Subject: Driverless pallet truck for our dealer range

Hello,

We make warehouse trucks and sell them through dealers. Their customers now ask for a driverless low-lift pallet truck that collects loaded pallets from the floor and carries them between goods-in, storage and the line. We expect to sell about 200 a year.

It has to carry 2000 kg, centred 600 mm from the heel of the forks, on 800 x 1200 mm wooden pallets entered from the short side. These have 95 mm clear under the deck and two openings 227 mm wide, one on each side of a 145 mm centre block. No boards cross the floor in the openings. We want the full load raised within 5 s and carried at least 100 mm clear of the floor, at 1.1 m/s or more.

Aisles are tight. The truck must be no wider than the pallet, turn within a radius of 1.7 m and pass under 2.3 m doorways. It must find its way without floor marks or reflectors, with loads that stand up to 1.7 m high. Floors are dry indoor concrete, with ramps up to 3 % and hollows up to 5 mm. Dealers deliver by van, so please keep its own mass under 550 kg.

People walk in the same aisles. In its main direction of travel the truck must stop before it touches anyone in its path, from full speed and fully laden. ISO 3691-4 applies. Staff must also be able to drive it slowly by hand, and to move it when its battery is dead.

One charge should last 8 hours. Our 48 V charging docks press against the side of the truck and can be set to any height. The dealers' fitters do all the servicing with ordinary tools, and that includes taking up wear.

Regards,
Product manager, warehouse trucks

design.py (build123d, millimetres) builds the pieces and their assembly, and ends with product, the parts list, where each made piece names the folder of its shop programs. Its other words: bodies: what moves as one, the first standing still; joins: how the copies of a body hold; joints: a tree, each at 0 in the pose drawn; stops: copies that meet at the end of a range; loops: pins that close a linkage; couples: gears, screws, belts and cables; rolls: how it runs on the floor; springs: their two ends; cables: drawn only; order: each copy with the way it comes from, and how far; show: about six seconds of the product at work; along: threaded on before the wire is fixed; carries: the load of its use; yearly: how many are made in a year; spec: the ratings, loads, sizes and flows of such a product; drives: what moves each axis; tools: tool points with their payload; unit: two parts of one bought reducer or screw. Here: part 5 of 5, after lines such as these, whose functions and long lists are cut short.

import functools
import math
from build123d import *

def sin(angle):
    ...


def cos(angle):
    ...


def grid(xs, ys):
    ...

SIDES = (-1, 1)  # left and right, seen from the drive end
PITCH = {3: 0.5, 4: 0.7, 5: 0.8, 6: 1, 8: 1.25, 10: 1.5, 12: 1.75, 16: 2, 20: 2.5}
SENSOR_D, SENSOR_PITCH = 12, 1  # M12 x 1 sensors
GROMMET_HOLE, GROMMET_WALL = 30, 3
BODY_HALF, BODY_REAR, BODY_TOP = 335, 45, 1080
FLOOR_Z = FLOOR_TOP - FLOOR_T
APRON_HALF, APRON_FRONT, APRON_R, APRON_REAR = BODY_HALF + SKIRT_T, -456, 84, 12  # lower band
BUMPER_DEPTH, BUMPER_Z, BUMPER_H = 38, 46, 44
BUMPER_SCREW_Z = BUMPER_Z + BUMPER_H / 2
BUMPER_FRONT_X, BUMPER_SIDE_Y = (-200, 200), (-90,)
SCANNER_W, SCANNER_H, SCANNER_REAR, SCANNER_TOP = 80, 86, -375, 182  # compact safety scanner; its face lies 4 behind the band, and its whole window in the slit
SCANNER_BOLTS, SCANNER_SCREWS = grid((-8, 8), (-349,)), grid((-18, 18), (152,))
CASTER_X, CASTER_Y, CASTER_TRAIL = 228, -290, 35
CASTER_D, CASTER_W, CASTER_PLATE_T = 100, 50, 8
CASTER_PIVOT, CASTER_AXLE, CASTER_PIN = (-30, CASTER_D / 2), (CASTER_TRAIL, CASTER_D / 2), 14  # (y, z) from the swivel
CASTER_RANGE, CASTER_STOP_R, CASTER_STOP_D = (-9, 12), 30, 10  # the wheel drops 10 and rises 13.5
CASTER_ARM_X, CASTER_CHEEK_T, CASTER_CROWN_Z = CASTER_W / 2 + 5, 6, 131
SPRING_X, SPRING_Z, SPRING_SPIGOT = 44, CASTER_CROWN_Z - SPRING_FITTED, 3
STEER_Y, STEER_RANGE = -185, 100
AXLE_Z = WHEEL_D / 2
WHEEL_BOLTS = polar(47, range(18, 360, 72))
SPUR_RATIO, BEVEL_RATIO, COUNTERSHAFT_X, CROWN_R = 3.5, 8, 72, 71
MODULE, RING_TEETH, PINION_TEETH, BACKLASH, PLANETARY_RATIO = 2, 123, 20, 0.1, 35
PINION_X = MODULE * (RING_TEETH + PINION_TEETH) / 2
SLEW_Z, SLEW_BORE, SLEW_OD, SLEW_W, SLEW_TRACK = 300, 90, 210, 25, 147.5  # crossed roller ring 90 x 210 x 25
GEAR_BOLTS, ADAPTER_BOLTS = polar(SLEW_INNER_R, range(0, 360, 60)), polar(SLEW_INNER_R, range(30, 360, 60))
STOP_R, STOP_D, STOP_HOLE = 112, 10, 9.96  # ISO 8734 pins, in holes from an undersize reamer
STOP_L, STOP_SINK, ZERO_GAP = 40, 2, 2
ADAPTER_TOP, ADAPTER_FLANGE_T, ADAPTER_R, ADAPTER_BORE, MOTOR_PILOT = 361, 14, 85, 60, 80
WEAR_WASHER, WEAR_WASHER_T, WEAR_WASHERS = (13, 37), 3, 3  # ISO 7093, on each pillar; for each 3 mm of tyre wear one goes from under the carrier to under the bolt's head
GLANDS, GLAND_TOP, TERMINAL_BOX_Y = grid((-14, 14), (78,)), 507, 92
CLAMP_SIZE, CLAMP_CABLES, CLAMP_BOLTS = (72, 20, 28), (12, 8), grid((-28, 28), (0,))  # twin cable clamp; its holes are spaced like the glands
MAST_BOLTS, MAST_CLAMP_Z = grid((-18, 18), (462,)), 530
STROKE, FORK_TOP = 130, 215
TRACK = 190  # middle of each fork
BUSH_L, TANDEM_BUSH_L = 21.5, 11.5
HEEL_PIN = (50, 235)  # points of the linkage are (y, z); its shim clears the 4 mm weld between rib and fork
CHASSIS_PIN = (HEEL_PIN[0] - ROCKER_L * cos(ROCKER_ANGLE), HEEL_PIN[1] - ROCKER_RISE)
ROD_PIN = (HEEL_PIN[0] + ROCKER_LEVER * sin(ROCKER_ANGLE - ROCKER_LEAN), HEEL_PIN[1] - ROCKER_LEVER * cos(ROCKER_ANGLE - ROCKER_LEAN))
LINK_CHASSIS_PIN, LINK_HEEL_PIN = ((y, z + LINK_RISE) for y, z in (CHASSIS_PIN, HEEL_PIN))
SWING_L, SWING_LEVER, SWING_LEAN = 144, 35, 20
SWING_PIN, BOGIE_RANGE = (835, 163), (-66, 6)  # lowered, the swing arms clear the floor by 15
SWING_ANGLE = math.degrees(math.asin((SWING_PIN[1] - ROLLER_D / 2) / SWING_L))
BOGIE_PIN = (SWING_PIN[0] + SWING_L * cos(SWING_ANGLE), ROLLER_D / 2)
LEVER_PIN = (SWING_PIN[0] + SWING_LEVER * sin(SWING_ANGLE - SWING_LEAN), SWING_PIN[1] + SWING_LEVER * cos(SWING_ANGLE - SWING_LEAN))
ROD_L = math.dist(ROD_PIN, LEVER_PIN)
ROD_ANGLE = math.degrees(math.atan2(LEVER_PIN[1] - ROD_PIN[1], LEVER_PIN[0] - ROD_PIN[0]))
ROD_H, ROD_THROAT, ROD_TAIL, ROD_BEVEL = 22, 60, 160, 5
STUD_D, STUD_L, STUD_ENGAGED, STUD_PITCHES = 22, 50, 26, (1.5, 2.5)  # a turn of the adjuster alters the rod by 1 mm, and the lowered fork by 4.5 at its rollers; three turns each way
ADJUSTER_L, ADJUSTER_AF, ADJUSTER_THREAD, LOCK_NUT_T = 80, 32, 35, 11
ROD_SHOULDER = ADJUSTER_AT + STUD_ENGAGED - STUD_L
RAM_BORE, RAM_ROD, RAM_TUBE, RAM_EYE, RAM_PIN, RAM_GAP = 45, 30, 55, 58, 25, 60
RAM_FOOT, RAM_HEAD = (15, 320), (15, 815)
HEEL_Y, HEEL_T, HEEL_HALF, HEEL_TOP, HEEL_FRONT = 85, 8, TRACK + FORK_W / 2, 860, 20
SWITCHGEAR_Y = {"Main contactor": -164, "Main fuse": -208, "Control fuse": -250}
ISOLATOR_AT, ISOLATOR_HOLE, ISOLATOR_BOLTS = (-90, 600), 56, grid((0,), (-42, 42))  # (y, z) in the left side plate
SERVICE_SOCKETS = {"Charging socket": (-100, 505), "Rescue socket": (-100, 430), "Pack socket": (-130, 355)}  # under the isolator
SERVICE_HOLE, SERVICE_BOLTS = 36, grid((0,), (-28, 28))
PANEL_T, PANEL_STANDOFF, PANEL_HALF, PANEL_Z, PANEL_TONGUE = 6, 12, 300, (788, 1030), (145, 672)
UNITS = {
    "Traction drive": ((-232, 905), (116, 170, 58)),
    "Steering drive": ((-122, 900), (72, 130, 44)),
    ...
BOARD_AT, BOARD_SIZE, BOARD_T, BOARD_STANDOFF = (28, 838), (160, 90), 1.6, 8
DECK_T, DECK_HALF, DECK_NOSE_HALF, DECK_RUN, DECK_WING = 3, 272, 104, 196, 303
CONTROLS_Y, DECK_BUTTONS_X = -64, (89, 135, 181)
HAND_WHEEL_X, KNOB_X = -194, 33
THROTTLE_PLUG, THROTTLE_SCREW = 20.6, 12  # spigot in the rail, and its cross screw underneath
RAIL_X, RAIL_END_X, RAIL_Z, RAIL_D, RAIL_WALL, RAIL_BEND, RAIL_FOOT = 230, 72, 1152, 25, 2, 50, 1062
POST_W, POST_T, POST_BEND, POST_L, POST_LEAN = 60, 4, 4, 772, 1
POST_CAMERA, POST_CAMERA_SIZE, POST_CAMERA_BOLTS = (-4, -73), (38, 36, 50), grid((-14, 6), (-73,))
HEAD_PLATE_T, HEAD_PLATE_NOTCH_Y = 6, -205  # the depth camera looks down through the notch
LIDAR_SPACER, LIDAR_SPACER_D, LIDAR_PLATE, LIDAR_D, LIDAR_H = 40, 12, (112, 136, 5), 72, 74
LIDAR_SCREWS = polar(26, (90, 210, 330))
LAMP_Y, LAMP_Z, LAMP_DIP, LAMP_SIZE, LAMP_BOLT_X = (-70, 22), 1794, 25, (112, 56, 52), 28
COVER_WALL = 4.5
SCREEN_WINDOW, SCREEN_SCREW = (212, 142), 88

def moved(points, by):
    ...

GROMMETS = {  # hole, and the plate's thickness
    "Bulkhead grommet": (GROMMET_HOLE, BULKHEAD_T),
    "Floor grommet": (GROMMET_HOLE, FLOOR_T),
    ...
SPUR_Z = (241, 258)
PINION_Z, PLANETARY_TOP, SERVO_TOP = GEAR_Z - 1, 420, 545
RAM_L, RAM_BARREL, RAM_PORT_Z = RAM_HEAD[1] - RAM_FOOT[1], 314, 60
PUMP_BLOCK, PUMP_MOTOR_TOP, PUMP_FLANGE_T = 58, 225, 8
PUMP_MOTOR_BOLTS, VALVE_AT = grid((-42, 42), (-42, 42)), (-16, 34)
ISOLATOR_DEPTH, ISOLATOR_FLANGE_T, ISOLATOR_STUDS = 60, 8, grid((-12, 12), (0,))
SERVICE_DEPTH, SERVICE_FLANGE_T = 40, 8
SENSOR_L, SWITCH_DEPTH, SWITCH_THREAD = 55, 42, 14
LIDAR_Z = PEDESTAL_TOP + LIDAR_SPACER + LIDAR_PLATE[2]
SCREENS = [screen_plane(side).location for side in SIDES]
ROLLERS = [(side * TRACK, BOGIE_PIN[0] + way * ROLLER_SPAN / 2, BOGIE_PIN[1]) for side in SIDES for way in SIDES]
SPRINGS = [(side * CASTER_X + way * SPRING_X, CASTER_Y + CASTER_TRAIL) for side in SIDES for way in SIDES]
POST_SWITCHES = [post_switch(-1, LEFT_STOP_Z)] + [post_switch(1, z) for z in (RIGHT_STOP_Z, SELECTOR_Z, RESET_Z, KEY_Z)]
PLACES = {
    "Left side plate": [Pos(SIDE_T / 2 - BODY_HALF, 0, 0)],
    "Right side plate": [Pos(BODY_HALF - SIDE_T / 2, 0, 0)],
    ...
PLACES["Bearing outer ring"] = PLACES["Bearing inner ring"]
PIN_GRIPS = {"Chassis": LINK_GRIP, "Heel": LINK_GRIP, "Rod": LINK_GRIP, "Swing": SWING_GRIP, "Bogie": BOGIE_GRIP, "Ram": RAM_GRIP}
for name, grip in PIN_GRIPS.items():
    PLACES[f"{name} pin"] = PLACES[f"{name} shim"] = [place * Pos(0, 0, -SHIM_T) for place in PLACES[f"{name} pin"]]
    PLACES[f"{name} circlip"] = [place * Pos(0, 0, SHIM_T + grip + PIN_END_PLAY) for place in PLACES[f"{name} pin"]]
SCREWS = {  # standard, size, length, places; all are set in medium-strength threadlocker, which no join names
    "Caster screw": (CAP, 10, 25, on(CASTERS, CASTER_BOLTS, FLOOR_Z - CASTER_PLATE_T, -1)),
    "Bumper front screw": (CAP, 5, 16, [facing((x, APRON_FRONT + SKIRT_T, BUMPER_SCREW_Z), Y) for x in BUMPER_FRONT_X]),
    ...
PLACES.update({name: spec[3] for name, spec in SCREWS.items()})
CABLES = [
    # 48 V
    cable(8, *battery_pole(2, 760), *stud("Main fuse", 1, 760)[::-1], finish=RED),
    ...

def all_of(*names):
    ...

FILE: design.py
def share(k, parts, *names):
    """The k-th of so many equal shares of the copies of each piece."""
    return [copy for name in names for size in [len(all_of(name)) // parts] for copy in all_of(name)[k * size:(k + 1) * size]]


def some(name, *numbers):
    return [f"{name}-{k}" for k in numbers]


def pin_set(name):
    return [f"{name} {piece}" for piece in ("shim", "pin", "circlip")]


def made(material, finish, *names, folder=None):
    return {name: {"folder": folder or name.lower().replace(" ", "_"), "material": material, "finish": finish} for name in names}


def bought(what, parts, **more):
    """A unit as sold; parts gives finish, material and grams of each of its pieces."""
    return {name: {"bought": what, "finish": finish, "material": material, "grams": grams, **more} for name, (finish, material, grams) in parts.items()}


def thread(size, start, end, points=((0, 0),), along="z", male=False, pitch=None):
    at = lambda p, t: {"x": [t, *p], "y": [p[0], t, p[1]], "z": [*p, t]}[along]
    return [{"male": male, "d": size, "pitch": pitch or PITCH[size], "from": at(p, start), "to": at(p, end)} for p in points]


S235, S355, ALUMINIUM, STEEL, PLASTIC = "mild steel S235", "structural steel S355", "aluminium 6061-T6", "steel", "PA6"
TEMPERED = "alloy steel 42CrMo4"  # bought quenched and tempered
BLACK, ZINC, DARK, GREY, MATT = "black paint", "zinc steel", "black plastic", "light grey paint", "blackened steel"
TYRE = "#b4622a plastic"
BRIGHT_SCREWS = ("Screen screw", "Deck screw", "Deck nose screw", "Camera screw", "Lidar plate screw")

PIECES = {
    **made(S235, BLACK, "Floor plate", "Bulkhead", "Top plate", "Left side plate", "Right side plate", "Skirt band", "Scanner lid", "Apron", "Sill", "Slit wall", "Strut", "Pillar", "Ledge", "Rear cover", "Scanner bracket",
           "Deck", "Rail", "Rail flange", "Left post", "Right post", "Post plate", "Post shelf", "Post cover", "Lamp bracket", "Camera bracket", "Heel cap"),
    **made(S355, BLACK, "Rocker lug", "Link lug", "Ram foot lug", "Carrier", "Fork", "Fork nose", "Pivot plate", "Heel", "Heel rib", "Heel side", "Heel gusset", "Ram head lug",
           "Rocker", "Guide link", "Lift rod", "Rod tail", "Rod cheek", "Tandem plate"),
    **made("cast steel", BLACK, "Swing arm"),
    **made(S235, ZINC, "Shelf", "Cover bracket", "Nut strip", "Pedestal", "Cable mast", "Cable bracket", "Roller spacer"),
    **made("aluminium 5052-H32", BLACK, "Head plate", "Lidar plate"),
    **made("aluminium 5052-H32", "aluminium", "Electrical plate"),
    **made(ALUMINIUM, "aluminium", "Motor adapter"),
    **made(ALUMINIUM, BLACK, "Lidar spacer"),
    **made(TEMPERED, STEEL, "Chassis pin", "Heel pin", "Rod pin", folder="link_pin"),
    **made(TEMPERED, STEEL, "Swing pin", "Bogie pin", "Ram pin", "Ring gear"),
    **made("steel C45", STEEL, "Roller axle"),
    **made("steel C45", ZINC, "Rod adjuster"),
    **made("case-hardening steel 16MnCr5", STEEL, "Pinion"),
    **made("spring steel", STEEL, "Caster spring"),
    **made("acetal (POM)", DARK, "Hand wheel", "Knob"),
    **made("ABS", "#c8231c plastic", "Red cover"),
    **made("ABS", "#26272c plastic", "Head cover", "Gear guard"),
    **made("FR4", "green plastic", "IO board"),
    # standard parts
    **{name: {"bought": f"{standard} M{size}x{length}", **({"finish": ZINC} if name in BRIGHT_SCREWS else {})} for name, (standard, size, length, _) in SCREWS.items()},
    **{name: {"bought": what} for name, what in {"Sensor nut": "ISO4035 M12x1", "Bearing inner ring": "BEARING 6204", "Bearing outer ring": "BEARING 6204"}.items()},
    **{name: {"bought": f"thin hexagon nut DIN 439 M{STUD_D}x{pitch}, 32 across flats, zinc steel", "material": STEEL, "finish": ZINC, "grams": 48}
       for name, pitch in zip(("Rod nut", "Tail nut"), STUD_PITCHES)},
    **{name: {"bought": f"flanged composite bush 20 x 23 x {length}, flange 30", "material": "mild steel strip with sintered bronze and PTFE lining", "finish": "tin-plated steel", "grams": round(3 + 0.77 * length)}
       for name in PLACES if name.endswith(" bush") for length in [TANDEM_BUSH_L if name == "Tandem bush" else BUSH_L]},
    **{f"{name} circlip": {"bought": "shaft circlip DIN 471 " + ("25 x 1.2, groove 23.9 x 1.3" if name == "Ram" else "20 x 1.2, groove 19 x 1.3"),
       "material": "spring steel", "finish": MATT, "grams": 1.3} for name in PIN_GRIPS},
    **{f"{name} shim": {"bought": "shim ring DIN 988 " + ("25 x 35 x 1" if name == "Ram" else "20 x 28 x 1"), "material": STEEL, "finish": STEEL, "grams": 3.7 if name == "Ram" else 2.4} for name in PIN_GRIPS},
    **bought(f"hardened dowel pin {STOP_D} m6 x {STOP_L}, steel, ISO 8734", dict.fromkeys(("Carrier stop", "Gear stop"), (STEEL, "hardened steel, 60 HRC", 25))),
    **bought("large or penny washer M5, 20 x 1.2, zinc steel", {"Pinion washer": (ZINC, STEEL, 2.7)}),
    **bought("large or penny washer ISO7093 M12, 37 x 3, zinc steel", {"Wear washer": (ZINC, STEEL, 22)}),
    **bought("male-female hexagon standoff M6 x 12 + 8, 10 across flats, steel", {"Plate standoff": (ZINC, STEEL, 8)}),
    **bought("male-female hexagon standoff M3 x 8 + 6, 5.5 across flats, brass", {"Board standoff": ("brass", "brass", 1.8)}),
    **{name: {"bought": f"rubber grommet for a {hole} mm hole, {hole} x {hole - 2 * GROMMET_WALL}, {panel} mm panel", "finish": "black rubber", "material": "rubber",
       "grams": round(hole * (panel + 7) / 100, 1)} for name, (hole, panel) in GROMMETS.items()},
    **bought("ring nut M22x1.5 for panel devices", {"Switch nut": (DARK, PLASTIC, 2)}),
    **bought("ring nut M22x1.5, steel", {"Wheel sensor nut": (MATT, STEEL, 13)}),
    **bought("ring nut M16x1 for push buttons", {"Button nut": ("nickel", "brass", 4)}),
    **bought("bolted crossed roller bearing 90 x 210 x 25, static 76.8 kN", {"Slewing outer ring": (STEEL, "bearing steel", 3041), "Slewing inner ring": (STEEL, "bearing steel", 1859)}),
    # running gear
    **bought("heavy swivel castor with a swinging arm for two coil springs, top plate 175 x 140, 100 x 50 polyurethane, 400 kg",
             {"Caster plate": (ZINC, STEEL, 2000), "Caster fork": (ZINC, STEEL, 1400), "Caster arm": (ZINC, STEEL, 430), "Caster axle": (ZINC, STEEL, 380),
              "Caster wheel": (TYRE, "polyurethane on cast iron", 1200)}),
    **bought("load roller 80 x 70, polyurethane on steel, for 6204 bearings, 600 kg", {"Roller core": (STEEL, STEEL, 590), "Roller tyre": (TYRE, "polyurethane", 205)}),
    **bought("drive wheel 230 x 75, polyurethane on steel, five bolts, 1120 kg", {"Drive rim": (MATT, STEEL, 4900), "Drive tyre": (TYRE, "polyurethane", 1180)}),
    **bought("spur and bevel wheel gearbox 28:1, 175 N m, 560 N m peak, oil filled",
             {"Gearbox housing": ("dark grey paint", "cast iron", 9000), "Gearbox hub": (STEEL, STEEL, 3800), "Gearbox countershaft": (STEEL, STEEL, 1500), "Gearbox input": (STEEL, STEEL, 560),
              "Gearbox hub bearing": (STEEL, "bearing steel", 270), "Gearbox shaft bearing": (STEEL, "bearing steel", 125), "Gearbox seal": ("black rubber", "rubber NBR", 25)}),
    **bought("traction servo motor 48 V 2200 W, 7 N m at 3000 rpm, 18 N m peak, with 24 V spring brake 18 N m and two-channel safety encoder",
             {"Traction stator": (BLACK, STEEL, 7600), "Traction rotor": (STEEL, STEEL, 4100), "Traction brake": (ZINC, STEEL, 2450), "Traction encoder": (DARK, "aluminium", 130)}),
    **bought("steering servo motor 48 V 400 W, 1.27 N m at 3000 rpm, with two-channel absolute encoder and planetary gearbox 35:1",
             {"Planetary case": ("aluminium", STEEL, 1350), "Planetary output": (STEEL, STEEL, 900), "Planetary sun": (STEEL, STEEL, 30),
              "Steering stator": (BLACK, "aluminium", 1000), "Steering rotor": (STEEL, STEEL, 450)}),
    # hydraulics and power
    **bought(f"single-acting hydraulic cylinder {RAM_BORE}/{RAM_ROD} x {STROKE}, eye ends for 25 mm pins, 180 bar, built to length", {"Ram barrel": (BLACK, STEEL, 3500), "Ram rod": ("chrome", STEEL, 2600)}),
    **bought("hydraulic pump unit with motor 48 V 1000 W, 2.9 l/min, tank with breather, check valve, 180 bar relief and 24 V lowering valve",
             {"Pump block": ("aluminium", "aluminium", 2500), "Pump tank": ("white plastic", "HDPE", 750), "Pump motor": (BLACK, STEEL, 5200), "Lowering valve": (DARK, STEEL, 300)}),
    **bought("lithium iron phosphate battery 48 V 100 Ah, 150 A, 300 A peak, with protection board, thermistors and CAN", {"Battery": ("blue paint", STEEL, 39000)}),
    **bought("main contactor 48 V 150 A, 24 V coil", {"Main contactor": (DARK, PLASTIC, 450)}),
    **bought("fuse 125 A 80 V in its holder", {"Main fuse": (DARK, PLASTIC, 120)}),
    **bought("fuse 10 A 80 V in its holder", {"Control fuse": (DARK, PLASTIC, 70)}),
    **bought("battery isolator switch 48 V 150 A, recessed, with brass inserts", {"Isolator": ("red plastic", PLASTIC, 250)}),
    **bought("charging contact block 48 V 50 A, two poles", {"Charger block": ("#3c9a48 plastic", PLASTIC, 320), "Charger contact": ("copper", "copper", 98)}),
    **bought("panel socket for a portable charger, 48 V 20 A, with pilot contact, cap and brass inserts", {"Charging socket": (DARK, PLASTIC, 80)}),
    **bought("keyed panel socket 24 V 5 A, with bridging cap and brass inserts", {"Rescue socket": (DARK, PLASTIC, 75)}),
    **bought("keyed panel socket 48 V 30 A, fused, with cap and brass inserts", {"Pack socket": (DARK, PLASTIC, 85)}),
    **bought("brake resistor 0.56 ohm 200 W in an aluminium case, 10 kJ a stop, with thermal switch", {"Brake resistor": ("aluminium", "aluminium", 480)}),
    # electronics, sensors and controls
    **bought("servo drive 48 V, 60 A, 150 A peak, with brake chopper, 24 V logic supply, safe torque off, CAN", {"Traction drive": ("dark grey paint", "aluminium", 1350)}),
    **bought("servo drive 48 V, 12 A, 35 A peak, 24 V logic supply, safe torque off, CAN", {"Steering drive": ("dark grey paint", "aluminium", 450)}),
    **bought("fanless computer 24 V 35 W with Ethernet switch and radio", {"Navigation computer": ("aluminium", "aluminium", 1200)}),
    **bought("safety controller 24 V 8 W, two channels, PL d, with safe speed limits by steering angle, field selection by speed, delayed outputs, brake output, relay contacts and Ethernet", {"Safety controller": ("yellow plastic", "PC", 520)}),
    **bought("DC converter 48 V to 24 V, 12 A, fused outputs, with key input and low-voltage cut-off", {"Converter": ("aluminium", "aluminium", 480)}),
    **bought("motion controller 24 V 6 W, CAN and Ethernet", {"Motion controller": (GREY, "aluminium", 320)}),
    **bought("fused distribution block 48 V 125 A, two poles", {"Distribution block": (DARK, PLASTIC, 300)}),
    **bought("precharge relay 48 V with a 47 ohm resistor, 24 V coil", {"Precharge relay": (DARK, PLASTIC, 110)}),
    **bought("twin cable clamp for 12 and 8 mm, with brass inserts", {"Cable clamp": (DARK, PLASTIC, 48)}),
    **bought("self-adhesive aluminium rating plate 116 x 96", {"Rating plate": ("aluminium", "aluminium", 24)}),
    **bought("self-adhesive plastic plate 66 x 46", {"Small plate": ("light grey plastic", "ABS", 6)}),
    **bought("touch screen 24 V 8 W, 9 inch, panel mounted, with brass inserts", {"Screen case": (DARK, "ABS", 620), "Screen glass": ("#56707e plastic", "glass", 190)}),
    **bought("safety bumper edge 24 V, 38 x 50, two channels, bent to order", {"Bumper": ("black rubber", "EPDM on an aluminium rail", 2100)}),
    **bought("safety laser scanner 24 V 6 W, IEC 61496 type 3, PL d, 275 degrees, protective range 3 m, response 80 ms, with switched fields and two OSSD outputs",
             {"Scanner": (DARK, "aluminium", 600)}),
    **bought("navigation lidar 24 V 8 W, 360 degrees, with signal ring", {"Lidar base": (BLACK, "aluminium", 170), "Lidar head": ("#d42418 plastic", "PC", 260)}),
    **bought("USB depth camera 5 V 3 W, 90 mm, with flange", {"Depth camera": ("aluminium", "aluminium", 66), "Depth camera glass": (DARK, "glass", 6),
       "Depth camera flange": (BLACK, "aluminium", 28)}),
    **bought("Ethernet camera 24 V 2 W", {"Post camera": (BLACK, "aluminium", 95)}),
    **bought("twin blue spot lamp 24 V 10 W", {"Lamp case": (BLACK, "aluminium", 330), "Lamp lens": ("#2a48ff plastic", "PC", 12)}),
    **bought("voice sounder 24 V 5 W, flat", {"Sounder": ("light grey plastic", "ABS", 90)}),
    **bought("WLAN antenna 2.4 and 5 GHz with M6 stud", {"Antenna": (DARK, "ABS", 60)}),
    **{name: {"bought": f"{kind} sensor 24 V, M12 x 1, 55 long", "finish": "nickel", "material": "brass", "grams": 28} for name, kind in (("Zero switch", "4 mm inductive"),
       ("Lift switch", "4 mm inductive"), ("Fork sensor", "self-testing photoelectric"))},
    **bought("emergency stop button 24 V, 22 mm, two break contacts", {"Stop body": ("yellow plastic", PLASTIC, 42), "Stop head": ("red plastic", PLASTIC, 16)}),
    **bought("mode selector switch 24 V, 22 mm", {"Selector": (DARK, PLASTIC, 32)}),
    **bought("reset push button 24 V, 22 mm", {"Reset button": ("dark grey plastic", PLASTIC, 28)}),
    **bought("key switch 60 V, 22 mm, two contacts, with two keys on a ring", {"Key switch": ("chrome", "zinc", 75), "Key ring": ("nickel", STEEL, 0.8), "Spare key": ("nickel", "brass", 5.5)}),
    **bought("push button 24 V, 16 mm", {"Deck button": ("chrome", "brass", 18)}),
    **bought("steering encoder 24 V with friction brake, 10 mm shaft", {"Wheel sensor case": ("aluminium", "aluminium", 120), "Wheel sensor shaft": (STEEL, STEEL, 45)}),
    **bought("twist throttle 5 V with return spring, for 25 x 2 tube, with a brass insert", {"Throttle case": (DARK, PLASTIC, 30), "Throttle grip": (DARK, PLASTIC, 20)}),
    **bought("wooden pallet 800 x 1200", {"Pallet": ("pine", "pine", 19000)}, prop=True),
}
PANEL_THREAD = thread(22, 0, -SWITCH_THREAD, male=True, pitch=1.5)
THREADS = {
    "Bumper": thread(5, APRON_FRONT, APRON_FRONT - 12, grid(BUMPER_FRONT_X, (BUMPER_SCREW_Z,)), "y")
    + [t for side in SIDES for t in thread(5, side * APRON_HALF, side * (APRON_HALF + 12), grid(BUMPER_SIDE_Y, (BUMPER_SCREW_Z,)), "x")],
    "Scanner": thread(5, SCANNER_W / 2, SCANNER_W / 2 - 9, moved(SCANNER_SCREWS, (0, -SCANNER_TOP)), "y"),
    "Isolator": thread(5, 0, -ISOLATOR_FLANGE_T, ISOLATOR_BOLTS),
    **dict.fromkeys(SERVICE_SOCKETS, thread(5, 0, -SERVICE_FLANGE_T, SERVICE_BOLTS)),
    **{name: thread(STUD_D, shoulder + STUD_L, shoulder + 2 * pitch, male=True, pitch=pitch) for name, shoulder, pitch in zip(("Lift rod", "Rod tail"), (ROD_SHOULDER, ROD_TAIL), STUD_PITCHES)},
    "Rod adjuster": thread(STUD_D, 0, ADJUSTER_THREAD, pitch=STUD_PITCHES[0]) + thread(STUD_D, ADJUSTER_L, ADJUSTER_L - ADJUSTER_THREAD, pitch=STUD_PITCHES[1]),
    **{name: thread(STUD_D, 0, LOCK_NUT_T, pitch=pitch) for name, pitch in zip(("Rod nut", "Tail nut"), STUD_PITCHES)},
    "Throttle case": thread(4, -THROTTLE_PLUG / 2, 0, [(0, -THROTTLE_SCREW)], "y"),
    "Lidar base": thread(4, 0, 9, LIDAR_SCREWS),
    "Post camera": thread(4, 0, 10, moved(POST_CAMERA_BOLTS, (-POST_CAMERA[0], -POST_CAMERA[1]))),
    "Lamp case": [t for side in SIDES for t in thread(6, side * LAMP_SIZE[0] / 2, side * (LAMP_SIZE[0] / 2 - 11), along="x")],
    "Screen case": thread(5, -COVER_WALL, -COVER_WALL - 8, grid((0,), (-SCREEN_SCREW, SCREEN_SCREW))),
    "Gearbox hub": thread(12, 0, 16, WHEEL_BOLTS, "x"),
    "Slewing inner ring": thread(8, SLEW_W, 0, GEAR_BOLTS + ADAPTER_BOLTS),
    "Planetary output": thread(5, PINION_Z + 0.5, PINION_Z + 14),
    "Plate standoff": thread(6, -1.5, -8, male=True) + thread(6, PANEL_STANDOFF, 2),
    "Board standoff": thread(3, -0.75, -6, male=True) + thread(3, BOARD_STANDOFF, 2),
    "Traction stator": thread(5, TERMINAL_BOX_Y, TERMINAL_BOX_Y - 10, MAST_BOLTS, "y"),
    "Cable clamp": thread(5, 0, 12, CLAMP_BOLTS),
    "Pump block": thread(6, PUMP_BLOCK, PUMP_BLOCK - 14, PUMP_MOTOR_BOLTS) + thread(20, 50, 24, [VALVE_AT], "x", pitch=1.5),
    "Lowering valve": thread(20, 50, 28, [VALVE_AT], "x", True, 1.5),
    "Antenna": thread(6, 0, -HEAD_PLATE_T, male=True),
    "Wheel sensor case": thread(22, 0, DECK_T + 6, male=True, pitch=1.5),
    "Deck button": thread(16, 0, -SWITCH_THREAD, male=True, pitch=1),
    "Button nut": thread(16, 0, 3, pitch=1),
    **dict.fromkeys(("Switch nut", "Wheel sensor nut"), thread(22, 0, 6, pitch=1.5)),
    **dict.fromkeys(("Stop body", "Selector", "Reset button", "Key switch"), PANEL_THREAD),
    **dict.fromkeys(("Zero switch", "Lift switch", "Fork sensor"), thread(SENSOR_D, 0, SENSOR_L, male=True, pitch=SENSOR_PITCH)),
}
for name, threads in THREADS.items():
    PIECES[name]["threads"] = threads

HANDS = ("left", "right")
ROLLER_NAMES = [f"{hand} {end} roller" for hand in HANDS for end in ("front", "rear")]
BODIES = {
    "chassis": ["Floor plate-1"],
    "turntable": all_of("Slewing inner ring", "Ring gear", "Gear stop", "Motor adapter", "Gearbox housing", "Gearbox hub bearing", "Gearbox shaft bearing", "Gearbox seal", "Traction stator", "Traction brake",
                        "Traction encoder", "Gear screw", "Adapter screw", "Gearbox screw", "Motor screw", "Cable mast", "Mast screw") + share(0, 2, "Cable clamp", "Clamp screw"),
    "drive wheel": all_of("Gearbox hub", "Drive rim", "Drive tyre", "Wheel bolt"),
    "countershaft": all_of("Gearbox countershaft"),
    "traction rotor": all_of("Gearbox input", "Traction rotor"),
    "pinion": all_of("Pinion", "Planetary output", "Pinion washer", "Pinion screw"),
    "steering rotor": all_of("Steering rotor", "Planetary sun"),
    "barrel": all_of("Ram barrel"),
    "ram": all_of("Ram rod"),
    "forks": all_of("Heel", "Heel cap", "Heel rib", "Heel side", "Heel gusset", "Ram head lug", "Fork", "Fork nose", "Pivot plate", "Fork sensor", *pin_set("Heel"), *pin_set("Swing"))
    + share(1, 2, *pin_set("Ram")) + some("Sensor nut", 4, 5, 6)
    + ["Pallet-1"],
    "hand wheel": all_of("Hand wheel", "Wheel sensor shaft", "Knob", "Knob screw", "Set screw"),
    "throttle": all_of("Throttle grip"),
    **{name: share(k, 4, "Roller core", "Roller tyre", "Bearing outer ring") for k, name in enumerate(ROLLER_NAMES)},
}
for k, hand in enumerate(HANDS):
    BODIES.update({
        f"{hand} rocker": share(k, 2, "Rocker", "Rocker bush"),
        f"{hand} link": share(k, 2, "Guide link", "Link bush"),
        f"{hand} rod": share(k, 2, "Lift rod", "Rod tail", "Rod adjuster", "Rod nut", "Tail nut") + share(k, 4, "Rod cheek") + share(k + 2, 4, "Rod cheek")
        + [copy for name in pin_set("Rod") for copy in some(name, k + 1, k + 3)],
        f"{hand} arm": share(k, 2, "Swing arm", "Hub bush", "Lever bush", *pin_set("Bogie")),
        f"{hand} bogie": share(k, 2, "Tandem plate", "Tandem bush", "Roller axle", "Roller spacer", "Bearing inner ring"),
        f"{hand} swivel": share(k, 2, "Caster fork"),
        f"{hand} caster arm": share(k, 2, "Caster arm", "Caster axle"),
        f"{hand} caster": share(k, 2, "Caster wheel"),
    })


def joins(kind, name, *hosts):
    """The copies of a piece, dealt out evenly to the copies of its hosts."""
    pieces, seats = all_of(name), all_of(*hosts)
    return [[piece, seats[k * len(seats) // len(pieces)], kind] for k, piece in enumerate(pieces)]


SIDE_PLATES, BOTH_POSTS = ("Left side plate", "Right side plate"), ("Left post", "Right post")
WELDS = [  # MAG fillets, unbroken along the pivot plates; flush bevel welds on the rods; TIG on the rail; the post plates are welded from inside the post
    *[(side, plate) for side in SIDE_PLATES for plate in ("Floor plate", "Bulkhead", "Top plate", "Apron", "Sill")],
    *[(name, "Floor plate") for name in ("Bulkhead", "Skirt band", "Scanner lid", "Slit wall", "Strut", "Rocker lug", "Pillar", "Ram foot lug")],
    *[(name, "Sill") for name in ("Apron", "Slit wall", "Strut")], ("Strut", "Slit wall"), ("Scanner lid", "Skirt band"),
    *[(name, "Bulkhead") for name in ("Top plate", "Link lug", "Ram foot lug")],
    *[(name, "Heel") for name in ("Fork", "Heel rib", "Heel side", "Heel gusset", "Heel cap", "Ram head lug")],
    *[(name, "Fork") for name in ("Fork nose", "Pivot plate", "Heel rib", "Heel side", "Heel gusset")],
    *[(name, "Heel cap") for name in ("Ram head lug", "Heel rib", "Heel side")],
    ("Ledge", *SIDE_PLATES), ("Rod cheek", "Lift rod", "Rod tail"), ("Pivot plate", "Fork nose"),
    ("Post plate", *BOTH_POSTS), ("Post shelf", *BOTH_POSTS), ("Rail", "Rail flange"),
]
PRESSED = [("Rocker bush", "Rocker"), ("Link bush", "Guide link"), ("Lever bush", "Swing arm"), ("Hub bush", "Swing arm"), ("Tandem bush", "Tandem plate"),
           ("Carrier stop", "Carrier"), ("Gear stop", "Ring gear"), ("Bearing outer ring", "Roller core"), ("Pump tank", "Pump block")]
JOINS = (
    [join for pair in WELDS for join in joins("weld", *pair)]
    + [join for pair in PRESSED for join in joins("press", *pair)]
    + [[axle, plate, "press"] for k in range(2) for axle in share(k, 2, "Roller axle") for plate in share(k, 2, "Tandem plate")]
    + [join for name in PIN_GRIPS for join in joins("snap", f"{name} circlip", f"{name} pin")]
    + joins("glue", "Cover bracket", "Red cover") + joins("glue", "Nut strip", "Red cover")  # polyurethane adhesive
    + joins("glue", "Screen glass", "Screen case") + joins("glue", "Charger contact", "Charger block")  # bonded and potted as sold
    + joins("glue", "Rating plate", "Right side plate") + joins("glue", "Small plate", "Right side plate")
    + [join for pair in zip(GROMMETS, ("Bulkhead", "Floor plate", "Post plate", "Post shelf", "Head plate", "Pedestal")) for join in joins("snap", *pair)]
    + joins("linked", "Key ring", "Key switch") + joins("linked", "Spare key", "Key ring")
    + [["Pallet-1", fork, "rests"] for fork in all_of("Fork")]
)


def hinge(name, on, moves, at, axis=(1, 0, 0), **more):
    return {"name": name, "type": "hinge", "on": on, "moves": moves, "at": list(at), "axis": list(axis), **more}


def loop(first, second, at):
    return {"between": [first, second], "at": list(at), "axis": [1, 0, 0]}


UP, DOWN, LEFT, RIGHT, FRONT, REAR = [0, 0, 1], [0, 0, -1], [-1, 0, 0], [1, 0, 0], [0, -1, 0], [0, 1, 0]
JOINTS = [
    hinge("steering", "chassis", "turntable", (0, STEER_Y, SLEW_Z), UP, range=[-STEER_RANGE, STEER_RANGE]),
    hinge("traction", "turntable", "drive wheel", (0, STEER_Y, AXLE_Z)),
    hinge("countershaft", "turntable", "countershaft", (COUNTERSHAFT_X, STEER_Y, SPUR_Z[0]), UP),
    hinge("traction rotor", "turntable", "traction rotor", (0, STEER_Y, ADAPTER_TOP), UP),
    hinge("pinion", "chassis", "pinion", (PINION_X, STEER_Y, SLEW_Z), UP),
    hinge("steering rotor", "chassis", "steering rotor", (PINION_X, STEER_Y, PLANETARY_TOP), UP),
    hinge("ram foot", "chassis", "barrel", (0, *RAM_FOOT)),
    {"name": "lift", "type": "slide", "on": "barrel", "moves": "ram", "at": [0, RAM_FOOT[0], RAM_FOOT[1] + RAM_BARREL], "axis": UP, "range": [-STROKE, 0]},
    *[hinge(f"{hand} rocker", "chassis", f"{hand} rocker", (side * TRACK, *CHASSIS_PIN)) for side, hand in zip(SIDES, HANDS)],
    hinge("heel", "left rocker", "forks", (-TRACK, *HEEL_PIN)),
    hinge("hand wheel", "chassis", "hand wheel", (HAND_WHEEL_X, CONTROLS_Y, BODY_TOP), UP, holds_by=["Wheel sensor shaft-1", "Wheel sensor case-1"]),
    hinge("throttle", "chassis", "throttle", (RAIL_END_X, CONTROLS_Y, RAIL_Z), range=[-30, 30], holds_by=["Throttle grip-1", "Throttle case-1"]),  # a spring inside it centres it
]
LOOPS = [loop("ram", "forks", (0, *RAM_HEAD)), loop("right rocker", "forks", (TRACK, *HEEL_PIN))]
for side, hand in zip(SIDES, HANDS):
    x = side * TRACK
    JOINTS += [
        hinge(f"{hand} link", "chassis", f"{hand} link", (x, *LINK_CHASSIS_PIN)),
        hinge(f"{hand} rod", f"{hand} rocker", f"{hand} rod", (x, *ROD_PIN)),
        hinge(f"{hand} arm", "forks", f"{hand} arm", (x, *SWING_PIN)),
        hinge(f"{hand} bogie", f"{hand} arm", f"{hand} bogie", (x, *BOGIE_PIN), range=list(BOGIE_RANGE), holds_by="load"),  # the floor keeps it flat; this is what it uses, and no stop ends it
        hinge(f"{hand} swivel", "chassis", f"{hand} swivel", (side * CASTER_X, CASTER_Y, FLOOR_Z - 20), UP),
        hinge(f"{hand} suspension", f"{hand} swivel", f"{hand} caster arm", (side * CASTER_X, CASTER_Y + CASTER_PIVOT[0], CASTER_PIVOT[1]), range=list(CASTER_RANGE),
              holds_by="load"),  # the floor bears the wheel up against the springs
        hinge(f"{hand} caster", f"{hand} caster arm", f"{hand} caster", (side * CASTER_X, CASTER_Y + CASTER_TRAIL, CASTER_D / 2)),
    ]
    LOOPS += [loop(f"{hand} link", "forks", (x, *LINK_HEEL_PIN)), loop(f"{hand} rod", f"{hand} arm", (x, *LEVER_PIN))]
JOINTS += [hinge(name, f"{name.split()[0]} bogie", name, at) for name, at in zip(ROLLER_NAMES, ROLLERS)]


def put(copies, way=UP, travel=60):
    return [{"put": all_of(copies) if isinstance(copies, str) else copies, "from": way, "travel": travel}]


def start(copies):
    return [{"put": copies}]


def swung(copies, *path):
    return [{"put": copies, "path": [list(move) for move in path]}]


def axially(name, copies=None, travel=None, way=1):
    """Steps that bring these copies in along their own z, one step for each direction."""
    travel, steps = travel or (SCREWS[name][2] + 2 if name in SCREWS else 14), {}
    for copy, place in zip(all_of(name), PLACES[name]):
        if copies is None or copy in copies:
            steps.setdefault(tuple(round(way * c, 4) + 0.0 for c in Plane(place).z_dir), []).append(copy)
    return [{"put": group, "from": list(direction), "travel": travel} for direction, group in steps.items()]


def screwed(*names):
    return [step for name in names for step in axially(name)]


def pins(name, *numbers, out=(), clip_out=None):
    """Shims, headed pins and circlips; out is the rest of the way, where there is no straight one."""
    steps = []
    for piece, (travel, way, rest) in zip(pin_set(name), [(3, -1, clip_out or out), (PIN_GRIPS[name] + 16, -1, out), (8, 1, clip_out or out)]):
        for step in axially(piece, some(piece, *numbers), travel, way):
            steps += swung(step["put"], Vector(step["from"]) * travel, *rest) if rest else [step]
    return steps


def group(name, steps):
    return [{"group": name, "steps": steps}]


def unit(*names, k=0, parts=1):
    return share(k, parts, *names)


def bogie_steps(k):
    plates, steps = share(k, 2, "Tandem plate"), []
    for n in (2 * k, 2 * k + 1):
        inner, outer = share(n, 4, "Bearing inner ring"), share(n, 4, "Bearing outer ring")
        steps += group(ROLLER_NAMES[n], start(share(n, 4, "Roller core", "Roller tyre")) + put([inner[0], outer[0]], LEFT, 16) + put([inner[1], outer[1]], RIGHT, 16)
                       + put(share(n, 4, "Roller axle"), RIGHT, 100) + put(share(n, 4, "Roller spacer")[:1], LEFT, 14) + put(share(n, 4, "Roller spacer")[1:], RIGHT, 14))
    return steps + group(f"{HANDS[k]} bogie", start(plates[:1]) + put([f"@{ROLLER_NAMES[2 * k]}"], RIGHT, 14) + put([f"@{ROLLER_NAMES[2 * k + 1]}"], RIGHT, 14) + put(plates[1:], RIGHT, 14)
                         + axially("Tandem bush", share(k, 2, "Tandem bush")))


def rod_steps(k):
    mine = lambda name: share(k, 2, name)
    half = lambda bar, cheeks, nut: start(mine(bar)) + put(cheeks[:1], LEFT, 20) + put(cheeks[1:], RIGHT, 20) + axially(nut, mine(nut), STUD_L)
    return (group(f"{HANDS[k]} tail", half("Rod tail", share(k + 2, 4, "Rod cheek"), "Tail nut"))
            + group(f"{HANDS[k]} rod", half("Lift rod", share(k, 4, "Rod cheek"), "Rod nut") + axially("Rod adjuster", mine("Rod adjuster"), STUD_L)
                    + put([f"@{HANDS[k]} tail"], [0, cos(ROD_ANGLE), sin(ROD_ANGLE)], STUD_L)))


def linkage_steps(k):
    hand, mine = HANDS[k], lambda name: share(k, 2, name)
    side_way = [0, cos(SWING_ANGLE), -sin(SWING_ANGLE)]
    return (
        bogie_steps(k) + rod_steps(k)
        + group(f"{hand} rocker", start(mine("Rocker")) + axially("Rocker bush", mine("Rocker bush"), BUSH_L + 2))
        + group(f"{hand} link", start(mine("Guide link")) + axially("Link bush", mine("Link bush"), BUSH_L + 2))
        + group(f"{hand} linkage", start(mine("Swing arm"))
                + axially("Hub bush", mine("Hub bush"), BUSH_L + 2) + axially("Lever bush", mine("Lever bush"), BUSH_L + 2) + put([f"@{hand} bogie"], side_way, 100) + pins("Bogie", k + 1)
                + put([f"@{hand} rod"], UP, 60) + pins("Rod", k + 3) + put([f"@{hand} rocker"], FRONT, 100) + pins("Rod", k + 1))
    )


def caster_steps(k):
    springs = share(k, 2, "Caster spring")  # squeezed over their spigots
    return group(f"{HANDS[k]} caster", start(unit("Caster plate", "Caster fork", "Caster arm", "Caster axle", "Caster wheel", k=k, parts=2)) + put(springs[:1], LEFT, 40) + put(springs[1:], RIGHT, 40))


def clamp_steps(k, holder, way):
    return group(holder.lower(), start(all_of(holder)) + put(share(k, 2, "Cable clamp"), way, 30) + axially("Clamp screw", share(k, 2, "Clamp screw")))

def post_steps(k):
    mine, outward = lambda name: share(k, 2, name), RIGHT if k else LEFT
    steps = start(all_of(BOTH_POSTS[k])) + put(mine("Post plate")[:1], DOWN, 20) + put(mine("Post plate")[1:], UP, 20) + put(mine("Post shelf"), REAR, 160)
    devices = [unit("Stop body", "Stop head", k=k, parts=2)] + ([all_of("Selector"), all_of("Reset button"), all_of("Key switch", "Key ring", "Spare key")] if k else [])
    across = Plane(POST_SWITCHES[k]).z_dir
    for copies, nut in zip(devices, all_of("Switch nut")[k:]):
        steps += put(copies, list(across), SWITCH_DEPTH + 2) + swung([nut], across * (POST_T - SWITCH_DEPTH - 1), (0, 130, 0))
    steps += swung(mine("Post camera"), (0, 140, 0)) + axially("Post camera screw", mine("Post camera screw"))
    for name in ("Shelf grommet", "Post grommet"):
        for step in axially(name, mine(name), GROMMETS[name][1] + 4, -1):
            steps += swung(step["put"], Vector(step["from"]) * step["travel"], (0, 130, 0))
    return group(f"{HANDS[k]} post", steps)


CHASSIS_STEPS = (
    start(["Floor plate-1"]) + put("Rocker lug", DOWN) + put("Pillar") + put("Bulkhead") + put("Link lug", FRONT) + put("Ram foot lug", REAR)
    + put("Left side plate", LEFT) + put("Right side plate", RIGHT) + put("Ledge") + put("Top plate")
    + put("Strut", DOWN) + put("Slit wall", FRONT, 100) + put("Sill", FRONT, 100) + put("Skirt band", FRONT, 120) + put("Scanner lid") + put("Apron", DOWN, 90)
    + axially("Bulkhead grommet", way=-1) + put("Floor grommet", UP, 25)
)
DRIVE_STEPS = (
    start(["Carrier-1"]) + put("Carrier stop", DOWN, 22) + put(unit("Slewing outer ring", "Slewing inner ring"), DOWN, 30) + screwed("Slewing screw")
    + put("Motor adapter") + screwed("Adapter screw") + put(["@ring gear"], DOWN, 40) + screwed("Gear screw") + put("Gear guard", DOWN, 60) + screwed("Guard screw")
    + put(unit("Gearbox housing", "Gearbox hub", "Gearbox countershaft", "Gearbox input", "Gearbox hub bearing", "Gearbox shaft bearing", "Gearbox seal"), DOWN, 100) + screwed("Gearbox screw")
    + put(unit("Traction stator", "Traction rotor", "Traction brake", "Traction encoder")) + screwed("Motor screw") + put(unit("Drive rim", "Drive tyre"), LEFT, 160) + screwed("Wheel bolt")
    + put(["@steering motor"], UP, 90) + screwed("Servo screw") + put("Zero switch") + put(["Sensor nut-1"], UP, 20)
    + put(["@cable mast"], REAR, 60) + screwed("Mast screw")
)
FORK_STEPS = (
    start(["Heel-1"]) + put("Heel rib", FRONT) + put("Ram head lug", FRONT) + put("Heel cap") + put(["@left fork"], REAR, 90) + put(["@right fork"], REAR, 90)
    + put(["Heel side-1"], LEFT, 20) + put(["Heel side-2"], RIGHT, 20) + put("Heel gusset", FRONT, 170)
    + put(unit("Ram barrel", "Ram rod"), FRONT) + pins("Ram", 2, out=[(0, -100, 0)])
    + [step for k, hand in enumerate(HANDS) for step in put([f"@{hand} linkage"], DOWN, 140) + pins("Swing", k + 1) + pins("Heel", k + 1, out=[(-70 * SIDES[k], 0, 0), (0, -100, 0)], clip_out=[(0, -100, 0)])
       + put([f"@{hand} link"], FRONT, 80) + pins("Heel", k + 3)]
    + axially("Fork sensor", travel=SENSOR_L + 2, way=-1) + axially("Sensor nut", some("Sensor nut", 4, 5), SENSOR_L) + put(["Sensor nut-6"], FRONT, 120)
)
PLATE_STEPS = (
    start(["Electrical plate-1"]) + put(all_of(*UNITS), FRONT) + screwed("Unit screw") + axially("Board standoff") + put("IO board", FRONT) + screwed("Board screw")
)
HEAD_STEPS = (
    put("Head plate") + screwed("Head screw") + put("Lamp grommet", UP, 14) + put("Lamp bracket", DOWN) + screwed("Lamp bracket screw")
    + [step for k in range(2) for step in put(unit("Lamp case", "Lamp lens", k=k, parts=2), DOWN)] + screwed("Lamp screw")
    + put("Camera bracket") + screwed("Camera bracket screw") + put(unit("Depth camera", "Depth camera glass", "Depth camera flange"), FRONT) + screwed("Camera screw")
    + group("pedestal", start(["Pedestal-1"]) + put("Lidar grommet", DOWN, 12)) + put(["@pedestal"]) + screwed("Pedestal screw") + put("Antenna")
    + put("Head cover", UP, 180) + screwed("Head cover screw")
    + put("Lidar spacer") + put(["@lidar"]) + screwed("Lidar plate screw")
)
COVER_STEPS = (
    start(["Red cover-1"]) + put(["Cover bracket-1"], RIGHT, 30) + put(["Cover bracket-2"], LEFT, 30) + put("Nut strip", DOWN, 20)
    + [step for k in range(2) for step in put(unit("Screen case", "Screen glass", k=k, parts=2), list(-Plane(SCREENS[k]).z_dir), 40)] + screwed("Screen screw")
)
DECK_STEPS = (
    start(["Deck-1"]) + put("Deck button", UP, 35) + put("Button nut", DOWN, 30)
    + put(unit("Wheel sensor case", "Wheel sensor shaft"), DOWN, 30) + put("Wheel sensor nut", UP, 30) + put(["@hand wheel"], UP, 20) + screwed("Set screw")
)
ORDER = (
    CHASSIS_STEPS
    + put("Bumper", DOWN) + screwed("Bumper front screw", "Bumper side screw")
    + [step for k, hand in enumerate(HANDS) for step in caster_steps(k) + put([f"@{hand} caster"], DOWN, 180)] + screwed("Caster screw")
    + group("scanner", start(["Scanner bracket-1"]) + put("Scanner", FRONT) + screwed("Scanner screw", "Levelling screw")) + put(["@scanner"], FRONT, 170) + screwed("Scanner bracket screw")
    + put(unit("Charger block", "Charger contact"), RIGHT) + screwed("Charger screw") + put("Sounder", RIGHT) + screwed("Sounder screw")
    + put(all_of("Rating plate", "Small plate"), RIGHT) + put(all_of("Isolator", *SERVICE_SOCKETS), RIGHT) + screwed("Isolator screw", "Socket screw")
    + group("ring gear", start(["Ring gear-1"]) + put("Gear stop", UP, 25))
    + group("steering motor", start(unit("Planetary case", "Planetary output", "Planetary sun", "Steering stator", "Steering rotor")) + put("Pinion", DOWN, 30) + put("Pinion washer", DOWN, 5) + screwed("Pinion screw"))
    + [step for k in range(WEAR_WASHERS) for step in put(share(k, WEAR_WASHERS, "Wear washer"), UP, 20)]
    + clamp_steps(0, "Cable mast", FRONT) + group("drive module", DRIVE_STEPS) + swung(["@drive module"], (0, 0, 215), (0, -700, 0)) + screwed("Carrier bolt")
    + clamp_steps(1, "Cable bracket", UP) + swung(["@cable bracket"], (0, -300, 0)) + screwed("Cable bracket screw") + put("Brake resistor", FRONT, 300) + screwed("Resistor screw")
    + [step for k, hand in enumerate(HANDS) for step in post_steps(k) + put([f"@{hand} post"])]
    + swung(some("Post screw", 1, 3), (0, 0, -27), (0, -200, 0)) + swung(some("Post screw", 2, 4), (0, 0, -27), (0, 200, 0)) + axially("Post cover") + screwed("Post cover screw")
    + put("Rear cover", REAR, 90) + screwed("Rear cover screw")
    + [step for k, hand in enumerate(HANDS) for step in linkage_steps(k) + group(f"{hand} fork", start(share(k, 2, "Fork")) + put(share(k, 2, "Pivot plate"), DOWN) + put(share(k, 2, "Fork nose"), DOWN))]
    + group("fork frame", FORK_STEPS) + put(["@fork frame"], REAR, 220) + pins("Chassis", 1, 2, out=[(0, 0, -140)]) + pins("Chassis", 3, 4, out=[(0, -300, 0)])
    + pins("Ram", 1, out=[(0, -23, 0), (0, 0, -300)], clip_out=[(0, 0, -300)])
    + axially("Lift switch", travel=SENSOR_L) + axially("Sensor nut", some("Sensor nut", 2, 3), SENSOR_L)
    + group("power pack", start(unit("Pump block", "Pump tank", "Pump motor", "Lowering valve")) + put("Pump motor screw", UP, 180))
    + put("Shelf", FRONT, 300) + screwed("Shelf screw") + swung(["@power pack"], (0, 0, 140), (0, -300, 0)) + screwed("Pump screw")
    + put(all_of(*SWITCHGEAR_Y)) + screwed("Switchgear screw")
    + put("Plate standoff", FRONT, 400) + group("electrical plate", PLATE_STEPS) + put(["@electrical plate"], FRONT, 400) + put("Plate screw", FRONT, 400)
    + put("Battery", FRONT, 150) + screwed("Battery screw")
    + group("lidar", start(["Lidar plate-1"]) + put(unit("Lidar base", "Lidar head")) + screwed("Lidar screw")) + HEAD_STEPS
    + group("red cover", COVER_STEPS) + put(["@red cover"], FRONT, 400) + screwed("Cover bolt")
    + group("hand wheel", start(["Hand wheel-1"]) + put("Knob") + screwed("Knob screw")) + group("deck", DECK_STEPS) + put(["@deck"]) + screwed("Deck screw", "Deck nose screw")
    + group("rail", start(["Rail-1"]) + put("Rail flange", DOWN, 30) + put(unit("Throttle case", "Throttle grip"), LEFT, 30) + screwed("Throttle screw")) + put(["@rail"], UP, 30)
    + swung(all_of("Rail screw"), (0, 0, 120), (0, -300, 0))
    + put("Pallet", UP, 110)
)


def lifted(turn, seconds):
    carried = lambda pin: Vector(CHASSIS_PIN) + (Vector(pin) - Vector(CHASSIS_PIN)).rotate(Axis.Z, turn)
    shift = carried(HEEL_PIN) - Vector(HEEL_PIN)
    reach = carried(ROD_PIN) - Vector(SWING_PIN) - shift
    lever = math.degrees(math.atan2(reach.Y, reach.X) % math.tau - math.acos((reach.length**2 + SWING_LEVER**2 - ROD_L**2) / (2 * reach.length * SWING_LEVER)))
    bogie = round(90 - SWING_ANGLE + SWING_LEAN - lever, 1)
    return {"move": {"lift": round((Vector(RAM_HEAD) + shift - Vector(RAM_FOOT)).length - RAM_L, 1), "left bogie": bogie, "right bogie": bogie}, "seconds": seconds, "steady": True}


SET_DOWN = (0, -4, -10, -17, -26, -37)
product = {
    "name": "Driverless low-lift pallet truck, 2000 kg",
    "yearly": 200,
    "pieces": PIECES,
    "bodies": BODIES,
    "joins": JOINS,
    "joints": JOINTS,
    "loops": LOOPS,
    "couples": [
        {"follows": "countershaft", "drive": "traction", "ratio": BEVEL_RATIO, "between": ["Gearbox countershaft-1", "Gearbox hub-1"], "unit": True},
        {"follows": "traction rotor", "drive": "countershaft", "ratio": -SPUR_RATIO, "between": ["Gearbox input-1", "Gearbox countershaft-1"], "unit": True},
        {"follows": "pinion", "drive": "steering", "ratio": -RING_TEETH / PINION_TEETH, "between": ["Pinion-1", "Ring gear-1"]},
        {"follows": "steering rotor", "drive": "pinion", "ratio": PLANETARY_RATIO, "between": ["Planetary sun-1", "Planetary output-1"], "unit": True},
    ],
    "stops": [
        *[{"joint": f"{hand} suspension", "at": end, "between": share(k, 2, "Caster arm", "Caster fork")} for k, hand in enumerate(HANDS) for end in CASTER_RANGE],
        *[{"joint": "lift", "at": end, "between": ["Ram rod-1", "Ram barrel-1"]} for end in (-STROKE, 0)],
    ],
    "springs": [{"copy": f"Caster spring-{k + 1}", "from": [f"{HANDS[k // 2]} caster arm", [*at, SPRING_Z]], "to": [f"{HANDS[k // 2]} swivel", [*at, CASTER_CROWN_Z]]} for k, at in enumerate(SPRINGS)],
    "drives": [
        {"joint": "traction", "by": ["Traction stator-1", "Traction rotor-1"], "rated": 175, "peak": 450, "speed": 643, "brake": True},
        {"joint": "steering", "by": ["Steering stator-1", "Steering rotor-1"], "rated": 230, "peak": 570, "speed": 84},
        {"joint": "lift", "by": ["Ram barrel-1", "Ram rod-1"], "rated": 26000, "peak": 28600, "speed": 30, "brake": True},
    ],
    "tools": [{"on": "Heel-1", "at": [0, HEEL_Y + 600, FORK_TOP], "payload_kg": 2000}],
    "carries": [{"on": all_of("Fork"), "newtons": 19620}],
    "rolls": {"along": FRONT, "driven_by": "traction", "wheels": [["traction", "Drive tyre-1"], *map(list, zip(ROLLER_NAMES, all_of("Roller tyre"))),
       *[[f"{hand} caster", f"Caster wheel-{k + 1}"] for k, hand in enumerate(HANDS)]]},
    # 48 V, isolated from the frame: battery plug, 125 A fuse, isolator, main contactor, distribution block; from there the traction drive (52 A,
    #   134 A peak), the steering drive (9 A, 25 A peak) and the pump motor with its own contactor (26 A). The precharge relay fills the drives'
    #   capacitors from the control fuse through 47 ohm (1 A) before the contactor closes. The charging block (50 A) goes to the battery's
    #   protection board, which keeps its contacts dead until the truck has docked. So does the charging socket (20 A), whose pilot contact wakes
    #   that board with all else off. A shuttle duty takes 450 W on average: 8.5 h from 80 % of the battery's 4800 Wh.
    # 24 V, 12 A: the converter, fed ahead of the contactor through the 10 A control fuse; for computer, motion controller, safety controller, scanner, IO board
    #   and the logic of both drives, so that CAN and odometry stay alive in a stop. The key's cable ends on the converter: one contact switches it, and
    #   so all electronics, off after 30 s; the other is passed on to the safety controller. It also goes off under 44 V.
    # Traction motor: orange cable from its drive. Its brake (24 V, 1.3 A) and encoder: the black one beside it, from the safety controller, which
    #   switches both of the brake's leads and passes the encoder's signal on to the drive. Both cables lie in a coil between two clamps.
    # Rescue socket: the black cable runs through it, and the brake's leads through the bridges in its cap. A hand-held 24 V pack with a hold-to-run
    #   button, plugged in for the cap, opens the brake of a dead truck, which can then be pushed or towed but not driven.
    # Pack socket (30 A, fused): on the isolator's load terminal and the distribution block's minus. With the isolator off, a 48 V pack feeds the
    #   converter, and through the main contactor both drives, so that a truck with a dead battery can be driven by hand.
    # Brake resistor: orange cable from the traction drive's chopper, which opens at 58 V (104 A, 6 kW). It takes a laden stop, 2.2 kJ and 3.9 kW,
    #   when the battery is full or cut off.
    # Steering motor and its encoder: one orange hybrid cable from the steering drive, which passes the angle on to the safety controller.
    # Safety controller, two channels. In: both stop buttons, bumper, scanner, both fork-tip sensors, reset, selector and key; wheel speed, steering
    #   angle and zero switch, by which it switches the scanner's fields and limits the speed.
    #   Out (yellow): main contactor, precharge relay, torque-off of both drives, and two relay contacts in series in the IO board's "enable" loop,
    #   which is the only supply of the lowering valve and the pump contactor; the brake. Its Ethernet link gives the motion controller the mode,
    #   the warning field and the stop request.
    # Safety scanner (type 3, PL d): one 12-core cable from the safety controller, with 24 V (0.25 A), both OSSD outputs, the warning output and three
    #   antivalent pairs that select the field. The protective field reaches 1.5 m ahead of the bumper, or 0.5 m up to 0.35 m/s; the truck may go
    #   faster only with the long one on and free. A person in it, a dirty window, a fault or a broken core switches the outputs off, which is a trip.
    # Safe speeds: 1.29 m/s only with the drive end first and the wheel within 5 degrees of straight, where the flanks stay inside the scanner's field,
    #   300 wider than the pallet each side. The scanner doesn't see the flanks, so the limit is 0.35 m/s up to 15 degrees, 0.25 up to 30 and 0.15 beyond:
    #   a flank then stops within 25 mm of the bumper's travel. Forks first and in manual mode it is never over 0.3 m/s.
    # Any trip opens the enable loop at once, so the forks stand still in either direction. The drive then brakes at 1.2 m/s2 (370 N m laden, 415 on a
    #   3 % fall) with the contactor still closed and the steering powered: stop category 1. At standstill, after 1.3 s at the latest, or as soon as the ramp
    #   is not kept, torque goes off and the brake (504 N m at the wheel) closes. Only then do stop buttons and bumper drop the contactor; they need a reset.
    # The motion controller compares the wheel's travel with the lidar's: it stops the truck on slip, and calls for a washer to be moved at 3 mm of tyre wear.
    #   It then refuses the next driverless trip until a fitter confirms the move on a screen.
    # IO board, 3 A: pump contactor and lowering valve (behind the enable loop), lamps and sounder; both lift switches, the pallet sensor, the deck buttons.
    # Computer: lidar, cameras, screens (data and supply in one cable) and antenna. Motion controller: hand wheel, throttle, and CAN to
    #   both drives, the battery and the IO board. There is no fan.
    "cables": CABLES,
    "order": ORDER,
    "show": [
        {"move": {"traction": -200}, "seconds": 1.2},
        *[lifted(end, abs(end - begin) / 30) for turns in (SET_DOWN, SET_DOWN[::-1]) for begin, end in zip(turns, turns[1:])],
        {"move": {"traction": 200}, "seconds": 1.6},
        {"move": {"steering": 90, "hand wheel": 360, "left swivel": 70, "right swivel": 80}, "seconds": 1.1},
    ],
    "spec": {"size": [2 * (APRON_HALF + BUMPER_DEPTH), None, LIDAR_Z + LIDAR_H], "volts": 48, "watts": 3600, "run_hours": 8,
             "grams": 480000},
}
